We've got a new customer: a firm that fits out unmanned transformer substations and sells the whole package to grid operators. They want a patrol robot for it, about 200 a year. It drives round the yard on its own, reads gauges with a zoom camera and a thermal camera, listens for odd noises, lets the control room talk to anyone there, and goes back to its hut to charge. They write the software and we supply the machine.

The yard is gravel and concrete, with ramps up to 15 degrees, -20 to 45 °C and rain from all sides, so IP55. To get through the hut door it can be 1 m long, 600 mm wide and 1.1 m high at most, wherever the cameras point. Keep it under 100 kg, with 70 mm of ground clearance. It should patrol at about 1 m/s for four hours. The cameras must turn all the way round without ever winding back, look from 30 degrees down to straight up, and find a saved gauge again within 0.1 degree. Their laser scanner is 105 x 102 x 162 mm, sees 270 degrees, and must look out about 0.8 m up. The dock raises two sprung pins, 52 mm apart across the robot, to anywhere from 70 to 100 mm above the ground. Parking is good to 10 mm. If it touches someone it has to stop before it shoves them. One person must be able to push a dead one away without tools, and change the battery on site without a hoist or touching the cameras.

Aim for 14,000 euros in parts and labour. Cameras and scanner will eat a good part of that, so there's no money for big tools. We're a sheet-metal and machining shop with two fitters, and our deburring tumbler takes nothing over 300 mm.

---

## What gravel asks of the wheels

I size the drive for the full 100 kg. On a 15° ramp with 330 mm tyres, each side must give 100 × 9.81 × sin 15° × 0.165 / 2 = 21 N m. Steering decides the rest. A steered axle needs links, another motor and room to manoeuvre between bays. Four fixed wheels that skid round need none of that, but they scrub. With a friction of 0.7, a wheelbase of 366 mm and a track of 434 mm, each side pushes 0.7 × 981 × 366 / (2 × 434) = 290 N, or 48 N m. A longer wheelbase would raise that, and 366 mm already leaves only 36 mm between the tyres.

A 400 W servo on a 50:1 planetary reducer gives 1.27 × 50 × 0.9 = 57 N m, with 110 N m at peak. At 60 rpm it drives at 1.04 m/s. Its brake holds 0.8 × 50 = 40 N m a side, nearly twice what the ramp needs.

The width limit settles where the motors go. Reducer and servo reach 270 mm in from the side wall, and the box is 320 mm wide, so two facing each other would need 540 mm. I put the right motor at the front and the left one at the rear. Each drives its side's other axle by a roller chain. Two drives in place of four also serve the price. If only the chained wheel grips, the chain pulls 110 / 0.032 = 3.4 kN, against a breaking load of 8.9 kN for this size. A slotted tensioner under the lower run takes up wear.

The 25 mm C45 axles run in two 6205 bearings each, in turned 6061 housings. Scrubbing bends an axle with 0.7 × 245 N × 165 mm, and the wheel's weight adds 3 N m. That makes 31 N m at the hub's key seat, where 1,250 mm³ of section modulus leaves 25 MPa. Doubled for the notch, and with peak torque, it is √(50² + 3 × 80²) = 147 MPa; C45 bears about 250 in fatigue. A turned bell centres the reducer on the housing, so the fitters align nothing by hand. The rims are halves spun from 2 mm steel and bolted round a bought 6 inch tyre.

## A box that folds and stays dry

A frame of aluminium profiles with panels would be lighter, but every panel is a joint to seal. I fold the box from 2 and 2.5 mm S235 and weld it. It weighs more, but it is cheap and the mass limit allows it. Flush pressed studs carry what stands on the floor, so they make no leaks. A 4 mm frame welded round the top gives the lid's gasket an unbroken face.

The battery stands low in the middle, between the motors. It holds 25.6 V × 50 Ah = 1,280 Wh. Most of the electronics sit on two 3 mm aluminium trays on rubber mounts above the motors. A filter fan moves 30 m³/h, which carries off 10 W per kelvin. The 90 W inside would warm the air by 9 K if the walls shed nothing, and I expect nearer 6 K.

Lid, deck and bumper plates are folded 5052. The large covers don't fit the tumbler, so the mill breaks their edges. Small hoods and antenna blocks are printed in nylon, and the nose is vacuum formed over a one-sided tool. The two pedestal shells are the only injection mouldings.

## Aiming with the power off

Wind at 20 m/s puts about 10 N on one camera pod that looks straight up. At 142 mm from the pan axis that is 1.4 N m if the other pod is sheltered. Tilt has to lift about 5.6 kg, perhaps 30 mm off its axis: 1.6 N m. A spur or planetary drive could move this, but it would need a brake to hold aim. A single-start worm with a lead angle of 3.6° locks itself. A stepper with 0.33 N m at speed gives 0.33 × 60 × 0.4 = 8 N m through it. Pan and tilt use the same gear case, worm, wheel and motor, which nearly halves the different parts to make.

Tooth play of 0.02 mm at 30 mm radius is 0.04°, and the worm sits in an eccentric sleeve that can be turned to take up wear. The encoder on the output reads steps of 0.02°.

Endless panning rules out a cable loop, so the leads pass a slip ring and the hollow pan shaft. Tilt turns only 120°, so there a loop behind the hollow shaft is enough. The head shell and pods are 6063 extrusions with solid bosses for the end screws. Milling such hollow bodies from solid would waste most of the block, while a die is a small tool. Windows have heaters, and the zoom window has a wiper.

The scanner would be blinded by the head if it looked forward at 0.8 m. I mount it behind a steel-spined mast, facing rearward. Seen from its centre, the mast covers 44° to each side of straight ahead and the head less, so both lie in its blind 90°, the mast with only a degree to spare. That is 2 mm from the beam's axis: if its width needs more, the mast must be narrowed. The pods sweep a radius of about 250 mm, and the radio on the mast begins 300 mm from the pan axis.

## Touching people gently

Rubber safety edges line both bumpers. They are 10 mm thick, so they protect only at a creep of 0.1 m/s. From there I count 2 mm to switch, 2 mm of delay and 2 mm to brake. Ahead, ultrasonic rangers slow the robot to that speed first. Nothing looks low astern, so reverse is always limited to 0.1 m/s. Bumpers with long travel would allow more, but they would use up length.

A pull knob at the rear releases both brakes by Bowden cable and opens the stop loop. Locked on a 15° ramp, it would let 86 kg run away, so it has no lock: it springs back when let go, and the brakes close. But it sits 0.2 m above the ground, too low to hold while pushing. A lever that does the same must take its place, at hand height but below the scanner's view. Its mount, its pull on two brakes and its cables' way into the box have to be worked out.

## Building and opening it

The fitters weld and coat the box, then fit drivers, gearmotors, axle units, chains and guards. Bumpers, trays, cable ducts, harness and wheels follow. Leads to pedestal and mast unplug at two sealed connectors in the lid, so it lifts off later with both still on it. Gear cases are built and set on the bench. All head leads are plugged into one board through the open left side before that plate goes on. Deck caps slide on from the ends, and the battery goes in last, through its hatch.

## Against the brief

- **Size:** met (limits 1,000, 600 and 1,100 mm). It is 898 mm long, 518 mm wide until the bumpers are widened, and 952 mm high with the cameras 30° down, which is the worst position.
- **Mass:** met on paper. I plan on 75 kg, and a tally piece by piece comes nearer 86 kg of the 100, without the parts still missing. It has to be weighed.
- **Clearance:** met. The charging plates are the lowest point, 80 mm up against 70.
- **Dock:** to be tested. The pins reach the plates' 80 mm. At 32 × 44 mm each the plates cover the 10 mm parking error, but a pin may then land on a flush screw head; if that charges badly, the screws must move outward.
- **Speed and ramp:** met, at 1.04 m/s and 57 N m against 21. Turning uses 48 of the 57; a turn on the ramp takes about 67, which only the peak rating covers. I estimate that it tips at 28°, to be tested. A stop at 2.5 m/s² down a 15° ramp uses all of that, as (2.5 + 2.5) / 9.5 = tan 28°. So the controller keeps it to 0.3 m/s there; the ramps are marked on its map, and it slows before the edge. With half the wheelbase at 183 mm, its centre of mass must rise 183 / sin 28° × (1 − cos 13°) = 10 mm before it goes over, which takes √(2 × 9.81 × 0.01) = 0.44 m/s even if the wheels stop dead.
- **Four hours:** to be tested. About 90 W of electronics and 90 W of rolling on gravel give 1,280 × 0.8 / 180 = 5.7 h before turns.
- **Camera range:** met in movement. Looking level, each camera has the mast in its way about 20° off straight back, so the robot must turn for a gauge there. The 0.1° is to be tested, as parking errors add to the gear's 0.04°. Nearer than 5.7 m, 10 mm of parking error alone exceeds it, so the customer must be asked to centre each gauge by its picture.
- **Scanner height:** met; its optics lie between 0.78 and 0.83 m. The two mast antennas are 163 mm high and end at 0.77 m, just below; at 198 mm their tips would stand 25 mm up into its view.
- **IP55 and temperature:** to be tested. The battery must not be charged below 0 °C, so the hut needs some heat, which the customer has yet to confirm. Parts inside must be rated for 45 + 9 = 54 °C, plus the sun.
- **Stopping on touch:** missed at the wheels, which stand 18 mm further out than the edges on each side and sense nothing. Wider bumpers and a rail between them must carry edges past the tyres; the width limit leaves 41 mm a side. How the rail is held and still lets a wheel come off, and which way the robot may move off a pressed side, have to be worked out. The edges must also reach lower: they begin 151 mm up, so a shoe can meet a tyre first. Ahead it is missed at the bumpers too, since it relies on the rangers seeing a person first, and they are not safety-rated. At 1.04 m/s it needs 0.24 m to stop, so a safety-rated radar or scanner must take over from them, at a price; its type, its place and its field over gravel and ramps have to be worked out. Astern, at a creep, the bumper is to be tested.
- **Pushing a dead robot:** missed. No tool is needed, but one person can't hold the low knob and push; that takes the lever. The force is to be tested.
- **Battery change:** met with the cameras level. With two strap screws undone and its leads unplugged, the 11 kg pack lifts out by two handles, and head and mast stay put. If the robot dies with the cameras looking steeply up, a pod can hang in the pack's way. So a 2 m lead with a 15 A fuse, not in the model yet, must come with the robot, and through it the fresh pack, still outside, drives them level first. The customer's software must do so at each start, and keep the wheels braked until the control room sends the robot off.
- **Listening and talking:** to be tested in the yard, with the microphone on the mast and the 5 W loudspeaker in the nose.
- **Price:** not costed. Two drives, the folded box, the shared gear case and the small tools serve it; the moulds for the two pedestal shells and the safety-rated radar or scanner work against it. All need quotes; if the moulds are too dear, the shells must be folded. 200 a year leaves about two fitter-days a robot, and the hours have to be worked out.

Some weak spots stay. The worms have no slip clutch, so a hard shove on a pod goes into the teeth. 100 N at 0.2 m reaches the wheel's 20 N m, so a clutch has to be worked out. On the left side the chain's lower run does the pulling when driving ahead, so that tensioner shoe works all the time, and its wear must be tested. The thermal window has no wiper, and needs one if rain blinds it.

## Not yet fit to meet people

The model that follows still lacks the lower edges that reach past the tyres, the safety-rated radar or scanner, the release lever at hand height and the battery lead. It must not be released without them.

design.py (build123d, millimetres) builds the pieces and their assembly, and ends with product, the parts list, where each made piece names the folder of its shop programs. Its other words: bodies: what moves as one, the first standing still; joins: how the copies of a body hold; joints: a tree, each at 0 in the pose drawn; couples: gears, screws, belts and cables; rolls: how it runs on the floor; cables: drawn only; order: each copy with the way it comes from, and how far; show: about six seconds of the product at work; along: threaded on before the wire is fixed; yearly: how many are made in a year; spec: the ratings, loads, sizes and flows of such a product; drives: what moves each axis; tools: tool points with their payload; unit: two parts of one bought reducer or screw. Part 1 of 6:

FILE: design.py
"""Substation patrol robot: a skid-steered steel box with a blue deck, a pan-tilt camera head and a scanner mast."""

from functools import cache
from math import acos, atan, cos, degrees, hypot, pi, radians, sin, tan

from build123d import *


# ---------------------------------------------------------------- sizes

# Wheels. Stations along an axle count outward from the side wall's outer face.
TYRE_D, TYRE_W, WHEELBASE, WHEEL_MID = 330, 84, 366, 57
RIM_T, RIM_SEAT_D, RIM_FLANGE_D, RIM_DEPTH = 2, 152, 179, 33  # 6 inch bead seat
STUD_CIRCLE, HUB_BOSS_D, HUB_FLANGE_D = 100, 54, 118
HUB_BACK, HUB_FACE, HUB_SEAT_D, AXLE_WASHER_T, AXLE_TIP = 44, 65, 25, 5, 90
VALVE_AT, VALVE_TURN, HUB_WINDOW_D, HUB_WINDOW_CIRCLE = 12, 270, 22, 84
AXLE_D, AXLE_COLLAR_D, AXLE_BEARINGS, AXLE_SEAL_AT = 25, 35, (-10, 17), 33.5  # 6205 bearings, 25 x 52 x 15
AXLE_SHOULDER_D = 32  # bears on the inner ring alone
LEAD_IN, LEAD_IN_ANGLE = 1.5, 25  # the cone that opens a lip seal, DIN 3760
HOUSING_PILOT_D, HOUSING_FLANGE_D, HOUSING_FLANGE_T, HOUSING_CIRCLE = 72, 104, 8, 88
SPROCKET_FACE, SPROCKET_L, AXLE_END, AXLE_STUB_END = -19, 20, -45, -92
CHAIN_PITCH, SPROCKET_TEETH, ROLLER_D, TOOTH_W, CHAIN_PIN = 9.525, 21, 6.35, 5.3, (3.28, 13.5)  # ISO 606 06B-1
CHAIN_LIFT, SHOE_D, SHOE_W, SHOE_SLEEVE_D, PLATE_H = 16, 30, 16, 14, 8.2  # the tensioner's round shoe lifts the lower run
CHAIN_ROOM, SLOT_NUT = 9, (8, 16, 5)  # from the chain's middle to the tensioner's bracket; the nut's tongue, width and height
TENSIONER_SLOT, TENSIONER_TOP = (-21, 41), 48  # from the shoe's axis: the slot frees a new chain, and takes up a whole pitch of wear
GUARD_L, GUARD_W, GUARD_Z, GUARD_X, GUARD_STUD_AT = 156, 32, (190, 205, 219), (44, -114), (55, 213.5)  # skirt, roof and upstand
REDUCER_FACE, REDUCER_L, SERVO_CIRCLE, SERVO_L, DRIVE_RATIO = -45, 100, 70, 125, 50
REDUCER_D, REDUCER_FLANGE, REDUCER_FLANGE_T, REDUCER_CIRCLE = 80, 90, 10, 100
BELL_D, BELL_WINDOW, BELL_WINDOW_W = 110, (-35, -12), 82
BRAKE_LEVER, BRAKE_SEAT = (47, -85), 30  # the release lever's eye on the servo, and from there to the seats for a Bowden sheath

# Chassis box. Heights count from the top of its floor.
BOX_X, BOX_Z, BOX_L, BOX_W, BOX_H, BOX_CORNER = -23, 98, 646, 320, 307, 55
SIDE_T, SHEET_T = 2.5, 2
FRAME_W, FRAME_T, LID_GAP, LID_FOAM_T = 20, 4, 2, 3
RAIL, RAIL_T, RAIL_U, RAIL_Z, LEDGE_L = 20, 3, 80, 142, 190
MOUNT_H, TRAY_T, TRAY_U, TRAY_W = 15, 3, (82, 319), 264
BATTERY, BATTERY_PAD_T, BATTERY_PAD_W, BATTERY_GRIP = (152, 240, 200), 6, 15, (124, 16, 40)
DUCT, DUCT_Z, DUCT_T, LANE_PITCH, DUCT_RUN_OUT = (190, 25, 60), 174, 1.5, 11, 14
PANEL_D = 22  # IEC 60947-5-1 panel hole, M22 x 1.5
REAR_BOX, REAR_BOX_AT = (70, 92, 48), (60, 187)
LEAD_IN_AT = (42, 48)
RELEASE_Z, RELEASE_DEPTH = 117, 40  # the brakes' release knob, on the rear right corner

# Bumpers and nose. Lengths count from the end wall, heights from the carrier's top.
CARRIER_Z, CARRIER_T, CARRIER_DROP, CARRIER_HANG, REAR_SHORTER = 78, 4, 24, 52, 18
NOSE_L, NOSE_FRONT_W, NOSE_W, NOSE_TIP, NOSE_WING = 125, 256, 476, 85, 58
NOSE_H, NOSE_BROW, NOSE_TOP, NOSE_TOP_W, NOSE_T, NOSE_DRAFT, NOSE_BLEND = 107, 42, 43, 144, 2.8, 3, 7
SLOT_PITCH, SLOT_L, SLOT_W = 22, 70, 4
EDGE_H, EDGE_T = 21, 10
CREEP = 100  # mm/s: the most astern, and at a bumper's tip in a turn on the spot
SPEAKER_D, SPEAKER_L, SPEAKER_Z = 66, 36, 38

# Deck. Heights count from its lower edge; all facets slope at 45 degrees.
DECK_Z, DECK_L, DECK_W, DECK_H, DECK_T = 385, 704, 384, 84, 2
DECK_CORNER, DECK_TOP_CORNER, CAP_START = (64, 72), (16, 18), 124
LID_Z, EAVE_END, FIXING_Z = 24, 4, 13.5
LOUVRE_W, LOUVRE_L, LOUVRE_Z, LOUVRE_PITCH, LOUVRE_ANGLE = 42, 35, 28, 65, 25
BRIDGE_U, PLATE_T = (132, 247), 8
CENTRE_H, HATCH_L, HATCH_H, OPENING = 41, 226, 48, (200, 260)
HATCH_RIB, HATCH_RIB_T, HATCH_RIB_L, HATCH_RIB_U = 15, 2, 234, 93  # stock angle under the hatch, just inside its seal
HANDLE_U, HANDLE_SPAN, KNOB_U = 197, 88, 76
PORT_AT, PORT_D = (212, 70), 16
HATCH_PLUG, HATCH_PLUG_U, HATCH_PLUG_Y = (30, 4), (-60, -8), 110
FAN_AT, FAN, FAN_T, FAN_COLLAR, FAN_FLANGE, FAN_SCREW_AT = (190, -76), 80, 25, (76, 14), 104, 46
BULKHEAD_D, BULKHEAD_Z = 40, (-24, 20)  # M40 x 1.5

# Pedestal and pan base. Heights count from the top of the pale plate.
PAN_X, PEDESTAL, PEDESTAL_H, WING_W, WING_Z, SHELL_T = 172, 150, 147, 302, (57, 109), 3
SEAM, SHELL_DRAFT = 0.4, 1
SHUT_OFF = 4  # the lean of the openings' edges and of the mould's faces that shut on each other there
PEDESTAL_BLENDS = (7, 7, 5, 4.5)  # at the wings' tips and roots, at the body's corners, and round the face
PILLAR_D, PILLAR_AT, HEAD_PLATE, HEAD_PLATE_T = 16, 38, 120, 6  # pillars
RANGER_Y = (58, 114)
BASE, BASE_FLANGE, BASE_FLANGE_T, BASE_H, BASE_TOP_T, BASE_ROOM_D = 94, 108, 5, 42, 8, 68
BASE_BOLT_R, SCALLOP_D, SCALLOP_H, SCALLOP_FLOOR, NECK_GAP = 45.5, 40, 18, 37.5, 11
GUSSET_SPAN, GUSSET_OUT, GUSSET_TOE, GUSSET_BLEND = 44, (6.5, 1), 3, 4.5  # over a pair of ribs; how far they stand out at foot and top
BASE_SEAL, BASE_GROOVE = (72, 2), (2.8, 1.5)  # O-ring under the pan base, inside its bolts; its groove's width and depth
SIGHT, SIGHT_Z = (40, 7), 30  # shows the slip ring's pin, under the cover

# Head. Heights count from its underside; pan and tilt as it stands.
PAN, TILT = -52, 22
HEAD_W, SHELL_W, HEAD_FRONT, HEAD_REAR, HEAD_CHAMFER, BARREL_R = 154, 150, 81, -118, 10, 71
TILT_X, TILT_Z, ROOF_SLOPE = 37, 115, 32
HEAD_T, HEAD_FLOOR_T, HEAD_LIP, SIDE_PLATE_T = 4, 5, 1.8, 8
GASKET_GAP, GASKET_STOP_D = 0.8, 6  # steel rings in the 1 mm gaskets hold their squeeze at a fifth
NECK_D, NECK_T = 90, 6
HEAD_BOSS_R, POD_BOSS_R, BOSS_BLEND, BOSS_THREAD = 5.5, 4.5, 1.5, 13  # solid bosses in the extrusions, drilled and tapped M4
SERVICE_AT, SERVICE_OPENING, SERVICE_COVER, SERVICE_SCREW_AT = (25, 53), (66, 56), (90, 80), (38, 33)
SERVICE_T, HEAD_VENT_AT, VENT_HOLE_D, DESICCANT = 3, (-78, 8), 12.5, (50, 40, 6)

# Worm gear case, the same for pan and tilt. Heights count from its mounting face
MODULE, WHEEL_TEETH, WHEEL_FACE, WHEEL_HUB_D, BACKLASH = 1, 60, 10, 35, 0.02
WORM_D, WORM_L, WORM_HUB, WORM_BORE, WORM_PIN_D, WORM_Z = 16, 22, (13, 10), 8, 2.5, 30
CASE_R, CASE_H, CASE_ROOM_D, CASE_PILOT_D, CASE_PILOT_L, CASE_CIRCLE, CAP_SCREW_AT = 42, 48, 66, 58, 4.5, 72, (34, 16)
CASE_BOSS, CASE_SEAT, CAP_SEAT, CAP_T, CAP_TOP = (35, -56), 20, 43, 6, 58
SHAFT_D, TAPER_D, TAPER_W, COLLAR_D = 25, 47, 15, 35  # 32005 bearings, 25 x 47 x 15
CONE_SPACER = (30, 3)  # the largest abutment of a cone's small face, and the room for its cage
LOCK_NUT, TAB_WASHER, WASHER_TAB = (38, 7), (32, 42, 1.25), (5, 10.5)  # DIN 981 KM5; DIN 5406 MB5, and its inner tab's width and reach
WORM_BEARING_D, WORM_BEARING_W, SHIM_T = 22, 7, 0.3  # 708 bearings, 8 x 22 x 7; the shims are chosen to preload them and the tapered rollers
SLEEVE_D, SLEEVE_ENDS, ECCENTRIC, SLEEVE_NOTCH, SLEEVE_STUB, SLEEVE_SLOT = 28, (-29.5, 31), 0.3, 5.5, 10, (1.5, 2)
MOUNT_T, MOUNT_BORE, MOUNT_SCREW_AT, COUPLING_D, COUPLING_HUB, COUPLING_DISC, COUPLING_AT = 17, 18, 13, 15, 7, 2, -29
STEPPER, STEPPER_L, STEPPER_HOLES, STEPPER_PILOT, STEPPER_SHAFT, STEPPER_SHAFT_L = 57, 41, 47.14, 38.1, 6.35, 20  # NEMA 23
ENCODER_Z, ENCODER_H, ENCODER_BORE, ENCODER_EARS = 68, 6, 22, 34
PAN_FLANGE_D, PAN_CIRCLE, PAN_BORE, TILT_BORE = 56, 44, 15, 11
TUBE_D, TUBE_T, TUBE_L, TUBE_FUNNEL = 14, 1, 110, (9, 3)
HEAD_BOARD, HEAD_BOARD_AT, POWER_BOARD, BOARD_INSET = (84, 70), (-68, 35, 59), (120, 90), 4
BOARD_POST, BOARD_FOOT, BOARD_SCREW_AT = 6, (52, 24), (16, 15)  # the foot of the head board's carrier, and its screws

# Pods. Each has its origin on the window's axis, above the tilt axis.
POD_Y, POD_LIFT, POD_R, POD_CORNER_Z, POD_BOTTOM, POD_BOTTOM_W = 142, 16, 60, -29, -58, 70
POD_FACE, POD_REAR, BEZEL_T, HOOD_L, HOOD_T, HOOD_START, REAR_CAP_L = 92, -132, 8, 28, 4, -32, 24
POD_ROOF_R, POD_T, SHIELD_T, SHIELD_ARC, CAP_GROOVE = 56.5, 3, 1.5, 142, (10, 1)
POD_BOSSES = [(y * s, z) for y, z in ((47, 21), (43, -38)) for s in (-1, 1)]
WINDOW_D, WINDOW_FLANGE_D, THERMAL_D, WIPER_AT, WIPER_PARK = 68, 76, 42, (-42, -19), 14
WINDOW_GLAND_D, WINDOW_GLAND_Z, WINDOW_LEAD_IN = 71.2, (2.5, 6.5), (0.5, 20)  # room for the 67.6 x 2 O-ring; its lead-in's width and angle, ISO 3601-2
WINDOW_STEP_D, WINDOW_STEP_Z = 70.8, 3.8  # a step on each window pushes the O-ring past the lead-in, and keeps it there
WINDOW_PAD_T, WINDOW_BACK = 1, 0.7  # a foam ring behind the glass, and the room that it is squeezed into
LAMP_D, LAMP_X, LAMP_Z, SHIELD_SCREWS_X, LAMP_LEAD_X = 50, (-92, 58), 87, (-100, 66), -50
POD_HUB_D, POD_HUB_Y, POD_BOSS_D, TILT_END_D, SHELF_Z = 54, (74, 89.5, 102), 28, 20, -46
COLLET_D, SLIT, POD_CLAMP_D, POD_CLAMP_W, POD_CLAMP_LUG, POD_KEY_Y = 25, 2, 33, 10, (20, 24), 95
HUB_SEAL, HUB_GROOVE, HUB_SEAL_AT = (16.6, 2), (16.9, 2.7), 4.5  # O-ring on each end of the tilt shaft; its groove's diameter and width
HEATER = (61, 72, 0.5)
WIPER_NOSE, WIPER_PEG, WIPER_BLADE, WIPER_LEAF = 4.5, (2, 6), (16, 60), (4, 0.8)

# Mast. Its origin is on the seam between the covers, on the pale plate.
MAST_X, MAST_W, MAST_FRONT, MAST_REAR, MAST_CHAMFER = -222, 130, 50, -48, 15
MAST_H, MAST_STEP, COVER_T, FOOT_T = 387, 211, 1.5, 3
MAST_SCREW_X, MAST_REAR_SCREW_X, MAST_REAR_Z, MAST_LUG = 24, -21, (27, 141), 20
SCANNER_X, SCANNER_Z, SCANNER = -14, 215, (105, 102, 162)
RADIO_Z, RADIO = 123, (38, 80, 146)
BLOCK_Z, BLOCK_OUT, WHIP_AT = (62, 130), 40, (3, 87)
DECK_BOX_U, DECK_BOX_Y, DECK_BOX_TOP, DECK_WHIP_AT = (168, 247), (114, 160), 127, (200, 137)

# Bought electrics: tray (0 front, 1 rear), place and turn on it, size, sockets
DEVICES = {
    "Computer": (0, (182, -45, 0), (120, 140, 55), 7),
    "Motion controller": (0, (181, 92, 0), (130, 56, 35), 13),
    "Ethernet switch": (0, (281, -40, 90), (60, 42, 28), 6),
    "Inertial unit": (0, (280, 76, 90), (40, 40, 20), 1),
    "Main fuse": (1, (140, 48, 0), (56, 30, 30), 3),
    "Return bar": (1, (180, 2, 0), (70, 20, 18), 4),
    "Contactor": (1, (140, 100, 0), (56, 46, 58), 5),
    "Converter": (1, (231, 96, 0), (70, 52, 26), 4),
    "Safety relay": (1, (236, 44, 0), (80, 30, 70), 14),
}
DRIVER, DRIVER_AT, POWER_BOARD_AT = (100, 76, 26), ((121, 0), (258, 8)), (172, -72)
DRIVER_PLUGS = ("plus", "minus", "bus", "stop", "earth", "motor", "encoder")
TRAY_WINDOWS = (((281, 23), (50, 30)), ((277, -12), (54, 68)))
POWER_PLUGS = {"supply": (-48, 26), "converter": (48, 27), "cameras": (48, 9), "head drives": (48, -9), "safety": (48, -27), "button": (10, -36), "monitor": (-26, -34)}
HEAD_PLUGS = {"slip ring": (0, 29), "ethernet": (25, 29), "serial": (24, 19), "zoom": (37, 17), "thermal": (37, 4), "lamp": (12, 29), "wiper": (-12, 29),
              "pan motor": (-37, -13), "tilt motor": (-37, 11), "pan encoder": (22, -29), "tilt encoder": (2, -29)}

# Where each lead meets its bulkhead connector or sealing grommet, and its diameter
PEDESTAL_ENTRY = {"cameras": (-5, 3, 4), "head drives": (-5, -3, 4), "zoom": (5, -3, 4), "thermal": (5, 3, 4), "serial": (0, 0, 3), "right rangers": (0, -10, 3), "left rangers": (0, 10, 3)}
MAST_ENTRY = {"scanner": (0, 0, 5), "radio": (7, -6, 4), "microphone": (0, 8, 3), "beacon": (-7, -4, 3), "antenna": (-8, 5, 2.5)}
WALL_ENTRY = {"edges": (0, 2, 3), "speaker": (-3.5, -2, 3), "rangers": (3.5, -2, 3)}

AXLE_SEAT_D, CUP_SEAT_D, STEADY_SEAT_D = 51.98, 46.95, 43.98  # press fits for outer rings in aluminium
STEADY_BEARING_Z, STEADY_BEARING_W, STEADY_H = 6, 12, 24  # the 60/22 bearing in its housing
STEADY_GROOVE, STEADY_CLIP_T = (46.5, 1.85), 1.75  # DIN 472 for a 44 bore: the groove's diameter and width, and the ring
AXLE_KEYWAY, WHEEL_KEYWAY = (8, 15.8), (6, 15.3)  # DIN 6885: width, and reach from the axis

# Screw threads and heads: pitch, clearance hole, socket head
PITCH = {3: 0.5, 4: 0.7, 5: 0.8, 6: 1, 8: 1.25}
CLEAR = {3: 3.4, 4: 4.5, 5: 5.5, 6: 6.6, 8: 9}
CAP_HEAD = {3: 5.5, 4: 7, 5: 8.5, 6: 10, 8: 13}
CLINCH = {3: (4.2, 6.3, 1.5), 4: (5.4, 7.9, 2), 5: (6.4, 8.7, 2), 6: (8.7, 11, 4)}  # shank, body, height
NYLON_NUT = {4: (7, 3.2, 5), 5: (8, 4.7, 6.2), 6: (10, 5.2, 7), 8: (13, 6.8, 9.2)}  # ISO 10511: flats, hexagon, height

# ---------------------------------------------------------------- places

UP, FLIP, HALF_TURN = (Align.CENTER, Align.CENTER, Align.MIN), Rot(180, 0, 0), Rot(0, 0, 180)
SIGNS = (-1, 1)


def facing(origin, z, x=None):
    """A place whose z axis points the given way."""
    return Location(Plane(origin, x_dir=x or ((1, 0, 0) if abs(z[0]) < 1e-6 else (z[1], -z[0], 0)), z_dir=z))


def level(points, z, turn=Location()):
    return [Pos(x, y, z) * turn for x, y in points]


def corners(x, y):
    return [(a * x, b * y) for a in SIGNS for b in SIGNS]


def circle_of(d, count, start=0):
    return [(d / 2 * cos(radians(start + 360 * k / count)), d / 2 * sin(radians(start + 360 * k / count))) for k in range(count)]


def each(frames, *places):
    """The places, repeated in each frame."""
    return [frame * place for frame in frames for place in places]


def lifted(places, z, turn=Location()):
    return each(places, Pos(0, 0, z) * turn)


def beneath(places, grip):
    """On the far side of what a screw clamps, facing away from it."""
    return lifted(places, -grip, FLIP)


def seen_from(frame, places):
    return each([frame.inverse()], *places)


def on_side(u, z, s, lift=0):
    """On a side facet of the deck, u along it and z high."""
    return facing((u, s * (DECK_W / 2 - z), z), (0, s, 1)) * Pos(0, 0, lift)


def on_end(v, z):
    return facing((DECK_L / 2 - z, v, z), (1, 0, 1), (0, 1, 0))


def on_corner(v, z, s):
    """On a corner facet of the deck, v to the side of its middle line."""
    low = Vector(DECK_L / 2 - DECK_CORNER[0] / 2, s * (DECK_W / 2 - DECK_CORNER[1] / 2), 0)
    high = Vector(DECK_L / 2 - DECK_H - DECK_TOP_CORNER[0] / 2, s * (DECK_W / 2 - DECK_H - DECK_TOP_CORNER[1] / 2), DECK_H)
    along = Vector(-s * DECK_CORNER[0], DECK_CORNER[1], 0).normalized()
    return Location(Plane(low + (high - low) * (z / DECK_H) + along * v, x_dir=along, z_dir=along.cross(high - low)))


def on_wing(s, along, z, lift=0):
    """On the slanted front of a bumper wing, counted from its inner end."""
    way = Vector(NOSE_TIP - NOSE_L, s * (NOSE_W - NOSE_FRONT_W) / 2, 0).normalized()
    return facing(Vector(NOSE_L, s * NOSE_FRONT_W / 2, z) + way * along, (s * way.Y, -s * way.X, 0)) * Pos(0, 0, lift)


def along_x(x, points, way=1):
    return [facing((x, y, z), (way, 0, 0)) for y, z in points]


def along_y(y, points):
    return [facing((x, y, z), (0, 1 if y > 0 else -1, 0)) for x, z in points]


# Frames. Sides come right first, ends front first; each side's driven axle comes before its chained one.
AXLE_Z, SPROCKET_R = TYRE_D / 2, CHAIN_PITCH / 2 / sin(pi / SPROCKET_TEETH)
CHAIN_Y, TOOTH_ANGLE = BOX_W / 2 + SPROCKET_FACE - TOOTH_W / 2, 360 / SPROCKET_TEETH
SIDES = [Location(), HALF_TURN]
BOX, DECK = Pos(BOX_X, 0, BOX_Z), Pos(BOX_X, 0, DECK_Z)
ENDS, CAPS = each([BOX], *SIDES), each([DECK], *SIDES)
AXLES = each(SIDES, *along_y(-BOX_W / 2, [(WHEELBASE / 2, AXLE_Z), (-WHEELBASE / 2, AXLE_Z)]))
DRIVEN = AXLES[::2]
WHEEL_TURNS = (90 + TOOTH_ANGLE, 90 - WHEELBASE / CHAIN_PITCH % 1 * TOOTH_ANGLE)  # as the chain's rollers set them
WHEELS = [axle * Rot(0, 0, WHEEL_TURNS[k % 2]) for k, axle in enumerate(AXLES)]
REDUCERS = lifted(DRIVEN, REDUCER_FACE)
SERVOS = lifted(REDUCERS, -REDUCER_L)
SHOE_Z = AXLE_Z - SPROCKET_R + CHAIN_LIFT - PLATE_H / 2 - SHOE_D / 2
TENSIONERS = each(SIDES, facing((0, -CHAIN_Y - CHAIN_ROOM, SHOE_Z), (0, 1, 0), (-1, 0, 0)))
GUARDS = each(SIDES, *(Pos(x, SIDE_T - BOX_W / 2, 0) for x in GUARD_X))
HANGERS = each(ENDS, Pos(BOX_L / 2, 0, CARRIER_Z))
BUMPERS = [HANGERS[0], HANGERS[1] * Pos(-REAR_SHORTER, 0)]
TRAYS = lifted(ENDS, RAIL_Z + MOUNT_H + TRAY_T)
DEVICE_AT = {name: TRAYS[tray] * Pos(u, y) * Rot(0, 0, turn) for name, (tray, (u, y, turn), _, _) in DEVICES.items()}
DRIVERS = [end * Pos(*spot) * Rot(0, 0, 90) for end, spot in zip(ENDS, DRIVER_AT)]
DUCTS = each(ENDS, Pos(0, SIDE_T - BOX_W / 2, DUCT_Z))
FANS = each(CAPS, Pos(*FAN_AT, LID_Z - SHEET_T))
POWER = TRAYS[1] * Pos(*POWER_BOARD_AT, 6)
CONTACT_BLOCK = BOX * Pos(292, 0, -SIDE_T) * FLIP
STOP_PANEL = ENDS[1] * facing(((BOX_L - BOX_CORNER) / 2, (BOX_CORNER - BOX_W) / 2, 0), (1, -1, 0), (1, 1, 0))
RELEASE_AT = ENDS[1] * facing(((BOX_L - BOX_CORNER) / 2, (BOX_W - BOX_CORNER) / 2, RELEASE_Z), (1, 1, 0), (-1, 1, 0))
REAR_HOOD = ENDS[1] * facing((BOX_L / 2, *REAR_BOX_AT), (1, 0, 0), (0, 1, 0))
PLATE_TOP = DECK_Z + DECK_H + PLATE_T
COLUMN, MAST = Pos(PAN_X, 0, PLATE_TOP), Pos(MAST_X, 0, PLATE_TOP)
PAN_BASE = COLUMN * Pos(0, 0, PEDESTAL_H + HEAD_PLATE_T)
HEAD = PAN_BASE * Pos(0, 0, BASE_H + NECK_GAP) * Rot(0, 0, PAN)
HEAD_IN = HEAD_W / 2 - SIDE_PLATE_T
ROOF = (cos(radians(ROOF_SLOPE)), 0, sin(radians(ROOF_SLOPE)))
CASES = [HEAD * Pos(0, 0, HEAD_FLOOR_T), HEAD * facing((TILT_X, -HEAD_IN, TILT_Z), (0, 1, 0), ROOF)]
STEADY = CASES[1] * Pos(0, 0, 2 * HEAD_IN) * FLIP
SHAFTS = [CASES[0] * Rot(0, 0, -PAN), CASES[1] * Rot(0, 0, ROOF_SLOPE - TILT)]
WHEEL_R, WORM_LEAD = MODULE * WHEEL_TEETH / 2, pi * MODULE
WORM_Y, WORM_FAR = -WHEEL_R - WORM_D / 2, WORM_L / 2 + WORM_HUB[1]
WORM_AXIS = facing((0, WORM_Y, WORM_Z), (1, 0, 0), (0, 1, 0))
WORMS = each(CASES, WORM_AXIS)
SLEEVES = each(WORMS, Pos(0, ECCENTRIC))
COUPLINGS = each(WORMS, Pos(0, 0, COUPLING_AT) * FLIP, Pos(0, 0, COUPLING_AT - 2 * COUPLING_HUB - COUPLING_DISC))
MOUNTS = lifted(WORMS, -CASE_R, FLIP)
STEPPERS = lifted(MOUNTS, MOUNT_T, FLIP)
STEPPER_CASES = [STEPPERS[0], STEPPERS[1] * Rot(0, 0, 90)]  # both plugs face left
HEAD_PCB = HEAD * facing(HEAD_BOARD_AT, (0, 1, 0), (0, 0, 1))  # its sockets face the left plate
HEAD_VENT = Pos(*HEAD_VENT_AT) * FLIP
SERVICE = facing((HEAD_REAR, *SERVICE_AT), (-1, 0, 0))
CRADLE = HEAD * Pos(TILT_X, 0, TILT_Z) * Rot(0, -TILT, 0)
PODS = [CRADLE * Pos(0, s * POD_Y, POD_LIFT) for s in SIGNS]
POD_HUBS = [CRADLE * facing((0, s * POD_HUB_Y[0], 0), (0, s, 0)) for s in SIGNS]
POD_CLAMPS = [CRADLE * facing((0, s * (POD_HUB_Y[1] + POD_CLAMP_W / 2), 0), (0, -1, 0)) for s in SIGNS]
BEZELS = each(PODS, facing((POD_FACE - BEZEL_T, 0, 0), (1, 0, 0), (0, 1, 0)))
REAR_CAPS = each(PODS, facing((POD_REAR - GASKET_GAP, 0, 0), (-1, 0, 0), (0, -1, 0)))
WIPER = BEZELS[0] * Pos(*WIPER_AT) * Rot(0, 0, -WIPER_PARK)
SCANNER_AT = MAST * Pos(SCANNER_X, 0, SCANNER_Z) * HALF_TURN
WHIPS = [*(MAST * Pos(WHIP_AT[0], s * WHIP_AT[1], BLOCK_Z[1]) for s in SIGNS), CAPS[1] * Pos(DECK_WHIP_AT[0], -DECK_WHIP_AT[1], DECK_BOX_TOP)]

# Screws in metal threads get medium thread locker, which also seals those that pass a wall. Axle housings, gear cases, neck ring, pan shaft, base cover, slip ring's flange,
# steady housing and pod hubs are bedded in flange sealant, and the panel fittings bring their own seals

# Screw patterns: the origin is under the head, and the shank points to -z
HOUSING_HOLES = level(circle_of(HOUSING_CIRCLE, 4, 45), HOUSING_FLANGE_T)
STUD_HOLES = circle_of(STUD_CIRCLE, 6)
REDUCER_HOLES, SERVO_HOLES = level(circle_of(REDUCER_CIRCLE, 4, 45), -REDUCER_FLANGE_T, FLIP), circle_of(SERVO_CIRCLE, 4, 45)
SPROCKET_GRUBS = [Rot(0, 0, turn) * facing((reach + 8, 0, SPROCKET_FACE - 13), (1, 0, 0)) for turn, reach in ((0, AXLE_D / 2 + 3), (90, AXLE_D / 2))]
ON_FLOOR = Rot(-90, 0, 0)
GUARD_HOLES = [facing((s * GUARD_STUD_AT[0], COVER_T, GUARD_STUD_AT[1]), (0, 1, 0)) for s in SIGNS]
TENSIONER_HOLES = [Pos(x, BOX_Z + SIDE_T - SHOE_Z, 11.5) * ON_FLOOR for x in (-26, 26)]
DRIVER_HOLES = level([(s * (DRIVER[0] / 2 + 6), 0) for s in SIGNS], 3)
BLOCK_HOLES, CONTACTS, CONTACT_HOLES = level([(0, -58), (0, 58)], 12), level([(0, -26), (0, 26)], 12), level([(0, -13), (0, 13)], 3)
MOUNT_HOLES = [(u, s * 80) for u in (RAIL_U + RAIL / 2 + 2, BOX_L / 2 - SHEET_T - RAIL / 2 - 2) for s in SIGNS]
STRAP_HOLES = level([(s * (RAIL_U + RAIL / 2 + 2), 0) for s in SIGNS], RAIL_Z + SHEET_T)
LID_HOLES = level([(s * u, t * (BOX_W / 2 - 12)) for u in (40, 118, 257) for s in SIGNS for t in SIGNS] + corners(BOX_L / 2 - 12, 60), LID_Z)
CARRIER_HOLES = along_x(CARRIER_T, [(y, 12 - CARRIER_HANG) for y in (-78, 0, 78)])
EDGE_LEADS = [on_wing(-1, 22, -17), *along_x(NOSE_L, [(y, -17) for y in (-108, -14, 14, LEAD_IN_AT[0], 108)]), on_wing(1, 22, -17)]
TIP_HOLES = [facing((NOSE_WING + 12, s * (NOSE_W / 2 + 3), -14), (0, s, 0)) for s in SIGNS]
NOSE_BLOCKS = [facing((NOSE_L, 0, 0), (1, 0, 0)), *(on_wing(s, 88, 0) for s in SIGNS)]
NOSE_HOLE = Pos(0, CARRIER_T, -17) * ON_FLOOR
SPEAKER, NOSE_LEAD_AT, SPEAKER_HOLES = Pos(30, 0, 0), (60, 72), level([(0, -40), (0, 40)], 3)
NOSE_RANGERS = [on_wing(s, 36, 22, -22 * tan(radians(NOSE_DRAFT))) * Rot(NOSE_DRAFT, 0, 0) for s in SIGNS]
REAR_HOOD_HOLES = level([(0, s * (REAR_BOX[1] / 2 - 9)) for s in SIGNS], -SHEET_T, FLIP)
STOP_AT, BUTTONS_AT = STOP_PANEL * Pos(0, 187), each([STOP_PANEL], Pos(-17, 239), Pos(17, 239))
EARTH_AT = BOX * Pos(-205, -30) * Rot(0, 0, -90)
WALL_ENTRIES = each(ENDS, facing((BOX_L / 2, *LEAD_IN_AT), (1, 0, 0), (0, 1, 0)))
SOCKET_AT = BOX * facing((20, BOX_W / 2, 255), (0, 1, 0))
CAP_HOLES = [on_side(u, z, s) for s in SIGNS for z in (74, 47) for u in (140, 175, 240)]
DECK_BOX_HOLES = CAP_HOLES[4:6]
BOX_TOP_HOLES = level([(u - 7 * s, 7 * t - y) for u, s in zip(DECK_BOX_U, SIGNS) for y, t in zip(DECK_BOX_Y, SIGNS)], DECK_BOX_TOP)
FAN_HOLES = level(corners(FAN_SCREW_AT, FAN_SCREW_AT), -3, FLIP)
APRON_HOLES = [on_end(s * 62, FIXING_Z) for s in SIGNS]
HANDLES = [on_side(HANDLE_U, FIXING_Z, s) for s in SIGNS]
HANDLE_HOLES = level([(s * HANDLE_SPAN / 2, 0) for s in SIGNS], 6)
CENTRE_HOLES = [on_side(t * (HATCH_L / 2 + 4.5), FIXING_Z, s) for s in SIGNS for t in SIGNS]
KNOBS = [on_side(t * KNOB_U, FIXING_Z, s, DECK_T) for s in SIGNS for t in SIGNS]
PORTS = [on_side(*PORT_AT, s) for s in SIGNS]
HATCH_PORTS = level([(u, HATCH_PLUG_Y) for u in HATCH_PLUG_U], HATCH_H)
PLATE_HOLES = level([(u, s * 90) for u in (150, 230) for s in SIGNS], DECK_H + PLATE_T)
RISERS = [PAN_X - BOX_X, BOX_X - MAST_X - 22]  # where the cables rise into the pedestal and the mast
LID_ENTRIES = [DECK * Pos(RISERS[0], 0, LID_Z), DECK * Pos(-RISERS[1], 0, LID_Z)]
PILLARS = corners(PILLAR_AT, PILLAR_AT)
SHELL_HOLES = [(s * y, z) for s in SIGNS for y, z in ((60, 22), (60, 123), (136, sum(WING_Z) / 2))]
RANGERS = along_x(PEDESTAL / 2, [(y, sum(WING_Z) / 2) for y in sorted(s * y for s in SIGNS for y in RANGER_Y)])
BASE_HOLES = [Rot(0, 0, 90 * k) * Pos(BASE_BOLT_R, 0) * Rot(0, 0, 90) for k in range(4)]
BASE_COVER = facing((-BASE / 2, 0, 32.5), (-1, 0, 0))
BASE_COVER_HOLES = level([(-27, 0), (27, 0)], COVER_T)
SLIP_RING_HOLES, PAN_HOLES = level(circle_of(35, 3), 2.5), circle_of(PAN_CIRCLE, 4, 45)
CASE_HOLES, CASE_CAP_HOLES = circle_of(CASE_CIRCLE, 4, 45), corners(*CAP_SCREW_AT)
COUPLING_GRUBS = [facing((-reach - 4, 0, COUPLING_HUB / 2 - 0.5), (-1, 0, 0)) for reach in (WORM_BORE / 2 - 0.5, 2.6)]
WORM_PIN = facing((WORM_HUB[0] / 2, 0, -WORM_L / 2 - WORM_HUB[1] / 2), (1, 0, 0))
SERVICE_HOLES = level(corners(*SERVICE_SCREW_AT), LID_GAP + SERVICE_T)
BOARD_BACK, BOARD_FOOT_X = HEAD_BOARD_AT[1] - BOARD_POST - TRAY_T, HEAD_BOARD_AT[0] - BOARD_INSET
BOARD_FOOT_HOLES = level([(BOARD_FOOT_X + s * BOARD_SCREW_AT[0], BOARD_BACK + BOARD_SCREW_AT[1]) for s in SIGNS], 0, FLIP)
POST_HOLES, MOUNT_SCREW_HOLES = [(-ENCODER_EARS, 0), (ENCODER_EARS, 0)], corners(MOUNT_SCREW_AT, MOUNT_SCREW_AT)
STEPPER_SCREW_HOLES = corners(STEPPER_HOLES / 2, STEPPER_HOLES / 2)
HEAD_BOSSES = [(68, 10), (-106, 10), (-109.5, 95), *((TILT_X + 62.5 * cos(radians(a)), TILT_Z + 62.5 * sin(radians(a))) for a in (-35, 20, 72))]
HEAD_BOARD_HOLES = corners(HEAD_BOARD[0] / 2 - BOARD_INSET, HEAD_BOARD[1] / 2 - BOARD_INSET)
POWER_BOARD_HOLES = corners(POWER_BOARD[0] / 2 - BOARD_INSET, POWER_BOARD[1] / 2 - BOARD_INSET)
POD_HUB_HOLES, POD_CLAMP_HOLE = level(corners(19, 8), 0, FLIP), facing((POD_CLAMP_LUG[0] / 2, POD_CLAMP_LUG[1] - 5, 0), (1, 0, 0))
CLAMP_HOLES = level([(s * y, z) for y, z in ((26, 35), (22, -37.5)) for s in SIGNS], -SHEET_T, FLIP)
WIPER_GRUB = facing((0, -5.5, BEZEL_T + WIPER_NOSE + 4.5), (0, -1, 0))
CAMERA_HOLES = level([(22, 0), (56, 0)], SHELF_Z - SHEET_T, FLIP)
SHIELD_HOLES = level([(x, 0) for x in SHIELD_SCREWS_X], POD_R)
FOOT_HOLES = level([(x, s * 42) for x in (-19, 20) for s in SIGNS], FOOT_T)
MAST_HOLES = [p for s in SIGNS for p in along_y(s * MAST_W / 2, [(MAST_SCREW_X, z) for z in (27, 196, 356)])]
MAST_REAR_HOLES = [p for z in MAST_REAR_Z for s in SIGNS for p in along_y(s * MAST_W / 2, [(MAST_REAR_SCREW_X, z)])]
WHIP_BLOCK_HOLES = [p for s in SIGNS for p in along_y(s * (MAST_W / 2 + 4), [(MAST_SCREW_X, z) for z in (BLOCK_Z[0] + 10, BLOCK_Z[1] - 12)])]
YOKE_Z = (SCANNER_Z + 54, SCANNER_Z + 146)
YOKE_HOLES = along_x(-SIDE_T, [(s * 32, z) for s in SIGNS for z in YOKE_Z], -1)
SCANNER_HOLES = [p for s in SIGNS for p in along_y(s * (SCANNER[1] / 2 + SIDE_T), [(SCANNER_X - 7, z) for z in YOKE_Z])]
RADIO_HOLES = along_x(MAST_FRONT - COVER_T, [(s * 26, RADIO_Z + z) for s in SIGNS for z in (30, 130)], -1)
SCANNER_LEAD_Z, RADIO_LEAD_Z, WHIP_LEAD = SCANNER_Z + 100, RADIO_Z + 80, (12, BLOCK_Z[0] + 32)
WHIP_LEAD_HOLES = [p for s in SIGNS for p in along_y(s * MAST_W / 2, [WHIP_LEAD])]
BEACON, MICROPHONE = facing((MAST_REAR, 0, 146), (-1, 0, 0)), facing((MAST_FRONT, 20, 324), (1, 0, 0))


def device_holes(name):
    length, width, _ = DEVICES[name][2]
    return level(corners(length / 2 + 6, width / 2 - 12) if width > 100 else [(s * (length / 2 + 6), 0) for s in SIGNS], 3)


# ---------------------------------------------------------------- features


def outline(points, r=0):
    """A flat polygon that faces +z, with round corners if r is given."""
    turn = sum(a[0] * b[1] - a[1] * b[0] for a, b in zip(points, [*points[1:], points[0]]))
    with BuildSketch() as sketch:
        Polygon(*(points if turn > 0 else points[::-1]), align=None)
        if r:
            fillet(sketch.vertices(), r)
    return sketch.sketch


def both_sides(half):
    """An outline from its half at +y."""
    return [*half, *((x, -y) for x, y in half[::-1] if y)]


def inset(points, by, closed=False):
    """The polyline moved to its left."""
    moved, count = [], len(points)
    for k, point in enumerate(map(Vector, points)):
        before = (point - Vector(points[k - 1])).normalized() if k or closed else None
        after = (Vector(points[(k + 1) % count]) - point).normalized() if k < count - 1 or closed else before
        before = after if before is None else before
        mitre = (before + after) / (1 + before.dot(after))
        moved.append((point.X - by * mitre.Y, point.Y + by * mitre.X))
    return moved


def folded(points, t, r=None):
    """The section of bent sheet. One face runs through the points; the metal lies to its left (right if t is negative)."""
    other, r = inset(points, t), r or abs(t)
    with BuildSketch() as section:
        add(outline([*points, *other[::-1]]))
        for a, b, c, across in zip(points, points[1:], points[2:], other[1:]):
            inward = ((b[0] - a[0]) * (c[1] - b[1]) - (b[1] - a[1]) * (c[0] - b[0])) * t > 0
            for corner, radius in ((b, r + abs(t) * inward), (across, r + abs(t) * (not inward))):
                fillet(section.vertices().sort_by_distance((*corner, 0))[0], radius)
    return section.sketch


def spun(profile, places=(Location(),), mode=Mode.ADD):
    """Revolves a profile of (radius, z) about z, at each place."""
    solid = Solid.revolve(Plane.XZ * outline(profile).face(), 360, Axis.Z)
    add([solid.moved(place) for place in places], mode=mode)


def steps(*stations, bore=0):
    """The profile of a stepped round piece from (diameter, from, to)."""
    return [(bore / 2, stations[0][1]), *((d / 2, z) for d, *span in stations for z in span), (bore / 2, stations[-1][2])]


def drill(places, d, depth, sink=0, counterbore=None):
    """Holes along -z, with a 90 degree countersink of that diameter or a counterbore (diameter, depth)."""
    mouth = [(sink / 2, 0.5), (sink / 2, 0), (d / 2, (d - sink) / 2)] if sink else [(d / 2, 0)]
    if counterbore:
        mouth = [(counterbore[0] / 2, 0), (counterbore[0] / 2, -counterbore[1]), (d / 2, -counterbore[1])]
    spun([(0, mouth[0][1]), *mouth, (d / 2, -depth), (0, -depth)], places, Mode.SUBTRACT)


def clear(places, m, depth, sunk=False):
    """Clearance holes for screws of size m."""
    drill(places, CLEAR[m], depth, sink=round(2.24 * m + 0.05, 1) * sunk)


def clinch(places, m, depth):
    """Holes for self-clinching nuts of size m."""
    drill(places, CLINCH[m][0], depth)


def tap_blind(places, m, depth):
    """Blind threads, drilled two pitches deeper."""
    core, floor = (m - PITCH[m]) / 2, depth + 2 * PITCH[m]
    spun([(0, 0), (m / 2, 0), (m / 2, -depth), (core, -depth), (core, -floor), (0, -floor - 0.6 * core)], places, Mode.SUBTRACT)


def key_seat(radius, z, width, length, depth):
    """A round-ended DIN 6885 key seat on the +x side of a shaft."""
    with BuildSketch(Plane.YZ.offset(radius - depth)) as slot:
        with Locations((0, z)):
            SlotOverall(length, width, rotation=90)
    extrude(slot.sketch, depth + 1, mode=Mode.SUBTRACT)


def keyway(width, reach, start, end):
    """A DIN 6885 keyway on the +x side of a bore."""
    with Locations((reach / 2, 0, start)):
        Box(reach, width, end - start, align=UP, mode=Mode.SUBTRACT)


def lead_in(d, z, way):
    """The cone from a shoulder at z up to a seal's land of diameter d, which lies that way."""
    return [(d / 2 - LEAD_IN, z), (d / 2, z + way * LEAD_IN / tan(radians(LEAD_IN_ANGLE)))]


def block(x, y, z, mode=Mode.ADD):
    """A box between the limits given for each axis."""
    with Locations((min(x), min(y), min(z))):
        Box(*(abs(b - a) for a, b in (x, y, z)), align=(Align.MIN,) * 3, mode=mode)


def creases(part):
    """The edges where two faces meet at an angle."""
    normals = lambda edge: [face.normal_at(edge @ 0.5) for face in part.faces() if any(map(edge.is_same, face.edges()))]
    return [edge for edge in part.edges() if Vector.dot(*normals(edge)) < 0.999]


def behind(point, normal):
    """Keeps what lies behind a plane."""
    split(bisect_by=Plane(point, z_dir=normal), keep=Keep.BOTTOM)


# ---------------------------------------------------------------- chassis

BOX_PLAN = both_sides([(BOX_L / 2, BOX_W / 2 - BOX_CORNER), (BOX_L / 2 - BOX_CORNER, BOX_W / 2), (BOX_CORNER - BOX_L / 2, BOX_W / 2), (-BOX_L / 2, BOX_W / 2 - BOX_CORNER)])


def make_floor():
    """Flush clinch studs carry what stands on it, and leave it watertight."""
    with BuildPart() as floor:
        extrude(outline(BOX_PLAN), -SIDE_T)
        drill(seen_from(BOX, [*each(TENSIONERS, *TENSIONER_HOLES), EARTH_AT]), 5, 10)
        drill(seen_from(BOX, each(DRIVERS, *DRIVER_HOLES)), 4, 10)
        clinch(seen_from(BOX, each([CONTACT_BLOCK], *BLOCK_HOLES)), 5, 20)
        drill(seen_from(BOX, each([CONTACT_BLOCK], *CONTACTS)), 12, 20)
    return floor.part


def make_side_wall(s):
    """A side of the box; the left one (s = 1) carries the charging socket."""
    x, y, housings = BOX_L / 2 - BOX_CORNER - 1.5, s * BOX_W / 2, seen_from(BOX, AXLES[:2] if s < 0 else AXLES[2:])
    with BuildPart() as wall:
        block((-x, x), (y, y - s * SIDE_T), (0, BOX_H - FRAME_T))
        drill(housings, HOUSING_PILOT_D + 0.3, SIDE_T)
        clear(each(housings[:1], *HOUSING_HOLES), 6, 12)
        clinch(each(housings[1:], *HOUSING_HOLES), 6, 12)
        drill(seen_from(BOX, each(GUARDS[:2] if s < 0 else GUARDS[2:], *GUARD_HOLES)), 4, COVER_T + SIDE_T)
        if s > 0:
            drill(seen_from(BOX, [SOCKET_AT]), PANEL_D + 0.3, SIDE_T)
    return wall.part


def make_end_wall(rear):
    """An end of the box with both corners; the rear one carries the buttons, the brakes' release and the vent."""
    x, y = BOX_L / 2, BOX_W / 2
    with BuildPart() as wall:
        extrude(folded([(x - BOX_CORNER, -y), (x, BOX_CORNER - y), (x, y - BOX_CORNER), (x - BOX_CORNER, y)], SHEET_T), BOX_H - FRAME_T)
        clinch(seen_from(BOX, each(HANGERS[:1], *CARRIER_HOLES)), 6, 8)
        drill(along_x(x, [LEAD_IN_AT]), 20, SHEET_T)
        if rear:
            drill(seen_from(ENDS[1], [STOP_AT, *BUTTONS_AT, RELEASE_AT]), PANEL_D + 0.3, SHEET_T)
            drill(seen_from(ENDS[1], [REAR_HOOD]), 12.3, SHEET_T)
            clear(seen_from(ENDS[1], each([REAR_HOOD], *REAR_HOOD_HOLES)), 4, SHEET_T)
    return wall.part


def box_rim():
    with BuildSketch() as rim:
        add(outline(BOX_PLAN, 2 * SHEET_T))
        add(outline(inset(BOX_PLAN, FRAME_W, True), 6), mode=Mode.SUBTRACT)
    return rim.sketch


def make_top_frame():
    """Welded on the walls: an unbroken face for the lid's gasket, thick enough to tap."""
    with BuildPart() as frame:
        extrude(box_rim(), -FRAME_T)
        drill(LID_HOLES, 4, LID_Z + FRAME_T)
    return frame.part


def make_rail(length, strap):
    """Angle along y, with its top at z = 0 and its back at x = 0."""
    with BuildPart() as rail:
        extrude(Plane.XZ * outline([(0, 0), (RAIL, 0), (RAIL, -RAIL_T), (RAIL_T, -RAIL_T), (RAIL_T, -RAIL), (0, -RAIL)]), length / 2, both=True)
        clinch(level([(RAIL / 2 + 2, y) for y in (-MOUNT_HOLES[1][1], MOUNT_HOLES[1][1], 0)[:2 + strap]], 0), 5, RAIL_T)
    return rail.part


def battery_window():
    with BuildSketch() as window:
        RectangleRounded(BATTERY[0] - 6 - 2 * BATTERY_PAD_W, BATTERY[1] - 6 - 2 * BATTERY_PAD_W, 8)
    return window.sketch

def make_battery_tray():
    x, y = BATTERY[0] / 2 + 1 + SHEET_T, BATTERY[1] / 2 + 1 + SHEET_T
    with BuildPart() as tray:
        extrude(Plane.XZ * folded([(-x, 20), (-x, 0), (x, 0), (x, 20)], SHEET_T), y - 2 * SHEET_T, both=True)
        extrude(Plane.YZ * folded([(-y, 20), (-y, 0), (y, 0), (y, 20)], SHEET_T), x - 10, both=True)
        extrude(battery_window(), SHEET_T, mode=Mode.SUBTRACT)  # welded to the floor round this window
    return tray.part


def make_battery_pad():
    with BuildPart() as pad:
        with BuildSketch():
            RectangleRounded(BATTERY[0] - 6, BATTERY[1] - 6, 8)
            add(battery_window(), mode=Mode.SUBTRACT)
        extrude(amount=BATTERY_PAD_T)
    return pad.part


BATTERY_Z = SHEET_T + BATTERY_PAD_T - 2  # the strap squeezes the foam by a third


def make_battery_strap():
    """Powder-coated, as it passes between the battery's plugs."""
    x, top, end = BATTERY[0] / 2 + 1, BATTERY_Z + BATTERY[2], RAIL_U + RAIL - 1
    with BuildPart() as strap:
        extrude(Plane.XZ * folded([(-end, RAIL_Z), (-x - 1, RAIL_Z), (-x - 1, top), (x + 1, top), (x + 1, RAIL_Z), (end, RAIL_Z)], SHEET_T), 15, both=True)
        clear(STRAP_HOLES, 5, SHEET_T)
    return strap.part


def make_tray(rear):
    """Carries the electrics over a motor; its top is at z = 0."""
    (near, far), y = TRAY_U, TRAY_W / 2
    with BuildPart() as tray:
        extrude(outline(both_sides([(far, y - 36), (far - 36, y), (near, y), (near, 20), (near + 26, 20)]), 4), -TRAY_T)
        with BuildSketch():
            with Locations(TRAY_WINDOWS[rear][0]):
                RectangleRounded(*TRAY_WINDOWS[rear][1], 8)
        extrude(amount=-TRAY_T, mode=Mode.SUBTRACT)
        clear(level(MOUNT_HOLES, 0), 5, TRAY_T)
        for name in DEVICES:
            if DEVICES[name][0] == rear:
                clinch(seen_from(TRAYS[rear], each([DEVICE_AT[name]], *device_holes(name))), 4, 10)
        if rear:
            drill(each([Pos(*POWER_BOARD_AT)], *level(POWER_BOARD_HOLES, 0)), 3, TRAY_T)
    return tray.part


def make_lid_gasket():
    """Closed-cell foam; the spacers in its holes let the lid squeeze it by a third."""
    with BuildPart() as gasket:
        extrude(box_rim(), LID_FOAM_T)
        drill(LID_HOLES, 9.2, LID_Z)
    return gasket.part


def make_rear_box():
    """Rain hood over the pressure vent, open to the wall and slotted below."""
    width, height, depth = REAR_BOX
    with BuildPart() as box:
        Box(width, height, depth, align=UP)
        fillet(box.edges().filter_by(lambda e: e.center().Z > 1), 7)
        Box(width - 2 * SHELL_T, height - 2 * SHELL_T - 2, depth - SHELL_T - 1, align=UP, mode=Mode.SUBTRACT)
        spun(steps((12, 0, depth - 2)), [Pos(hole.position.X, hole.position.Y) for hole in REAR_HOOD_HOLES])
        drill(lifted(REAR_HOOD_HOLES, -SHEET_T), 5, 9)
        for s in SIGNS:
            block((s * 12, s * 24), (-height / 2, 6 - height / 2), (10, 14), Mode.SUBTRACT)
    return box.part


def make_contact_block():
    with BuildPart() as carrier:
        with BuildSketch():
            RectangleRounded(36, 134, 5)
        extrude(amount=12)
        clear(BLOCK_HOLES, 5, 12)
        drill(CONTACTS, 16, 12)
        drill(each(CONTACTS, *CONTACT_HOLES), 4, 15)
    return carrier.part


def make_charging_contact():
    with BuildPart() as contact:
        with BuildSketch():
            RectangleRounded(32, 44, 4)
        extrude(amount=3)
        clear(CONTACT_HOLES, 4, 3, sunk=True)
    return contact.part


# ---------------------------------------------------------------- wheel drive

HOUSING_PROFILE = [(26.5, -10), (35.3, -10), (HOUSING_PILOT_D / 2 - 0.03, -9.3), (HOUSING_PILOT_D / 2 - 0.03, 0), (HOUSING_FLANGE_D / 2, 0), (HOUSING_FLANGE_D / 2, HOUSING_FLANGE_T), (33, HOUSING_FLANGE_T), (33, 42), (32, 43),
                   (26.5, 43), (AXLE_SEAT_D / 2, 42.5), (AXLE_SEAT_D / 2, AXLE_BEARINGS[1]), (23, AXLE_BEARINGS[1]), (23, AXLE_BEARINGS[0] + 15), (AXLE_SEAT_D / 2, AXLE_BEARINGS[0] + 15), (AXLE_SEAT_D / 2, -9.5)]
HUB_PROFILE = [(HUB_SEAT_D / 2 + 0.5, HUB_BACK), (21, HUB_BACK), (21, WHEEL_MID - RIM_T - 6), (HUB_FLANGE_D / 2, WHEEL_MID - RIM_T - 6), (HUB_FLANGE_D / 2, WHEEL_MID - RIM_T),
               (HUB_BOSS_D / 2, WHEEL_MID - RIM_T), (HUB_BOSS_D / 2, HUB_FACE - 1), (HUB_BOSS_D / 2 - 1, HUB_FACE), (HUB_SEAT_D / 2, HUB_FACE), (HUB_SEAT_D / 2, HUB_BACK + 0.5)]
SPACER_PROFILE = steps((32, SPROCKET_FACE + 0.3, AXLE_BEARINGS[0]), bore=25.2)  # the 0.3 lets the circlip enter at any tolerance
SHOE_PROFILE = steps((SHOE_D, 0, SHOE_W - 0.3), bore=SHOE_SLEEVE_D + 0.2)
BELL_PROFILE = [(REDUCER_D / 2 + 0.5, REDUCER_FACE), (BELL_D / 2, REDUCER_FACE), (BELL_D / 2, -SIDE_T), (HOUSING_PILOT_D / 2 + 0.5, -SIDE_T), (HOUSING_PILOT_D / 2, -SIDE_T - 0.5),
                (HOUSING_PILOT_D / 2, BELL_WINDOW[1] + 0.5), (REDUCER_D / 2 + 0.01, BELL_WINDOW[1] + 0.5), (REDUCER_D / 2 + 0.01, REDUCER_FACE + 0.5)]
AXLE_CONE = lead_in(AXLE_COLLAR_D, HUB_BACK, -1)[::-1]  # the seal goes on last, from the hub's end
CLIP_AT, PIN_AT = SPROCKET_FACE - SPROCKET_L, HUB_FACE + AXLE_WASHER_T + 13.5
# Key seats. The keys of hub and sprocket have square ends, and bear on their whole length.
AXLE_KEYS = {"Hub key": (HUB_SEAT_D / 2, HUB_BACK + 12.5, 8, 24, 4), "Sprocket key": (AXLE_D / 2, SPROCKET_FACE - SPROCKET_L / 2, 8, 28, 4), "Reducer key": (AXLE_D / 2, AXLE_STUB_END + 23, 8, 40, 4)}
RIM_LINE = [(HUB_BOSS_D / 2 + 0.25, RIM_T), (RIM_SEAT_D / 2 - RIM_T - 2, RIM_T), (RIM_SEAT_D / 2 - RIM_T, RIM_DEPTH - 4), (RIM_FLANGE_D / 2 - 1, RIM_DEPTH)]


def axle_profile(driven):
    r, seat, collar = AXLE_D / 2 - 0.01, AXLE_D / 2 + 0.005, AXLE_BEARINGS[1] + 15  # g6 under the sprocket and in the reducer, k5 in the bearings
    end, groove = AXLE_STUB_END if driven else AXLE_END, [(r, CLIP_AT - 1.3), (11.95, CLIP_AT - 1.3), (11.95, CLIP_AT), (r, CLIP_AT)]  # DIN 471
    return [(0, end), (r - 1, end), (r, end + 1), *groove, (r, AXLE_BEARINGS[0] - 1), (seat, AXLE_BEARINGS[0]), (seat, collar), (AXLE_SHOULDER_D / 2, collar), (AXLE_COLLAR_D / 2, AXLE_SEAL_AT), *AXLE_CONE,
            (HUB_SEAT_D / 2 - 0.01, HUB_BACK), (HUB_SEAT_D / 2 - 0.01, HUB_FACE - 1.5), (HUB_SEAT_D / 2 - 0.5, HUB_FACE - 1), (5.8, HUB_FACE - 1), (5.8, HUB_FACE + 2), (7, HUB_FACE + 2), (7, AXLE_TIP - 1), (6, AXLE_TIP), (0, AXLE_TIP)]


def make_axle_housing():
    with BuildPart() as housing:
        spun(HOUSING_PROFILE)
        clear(HOUSING_HOLES, 6, HOUSING_FLANGE_T)
    return housing.part
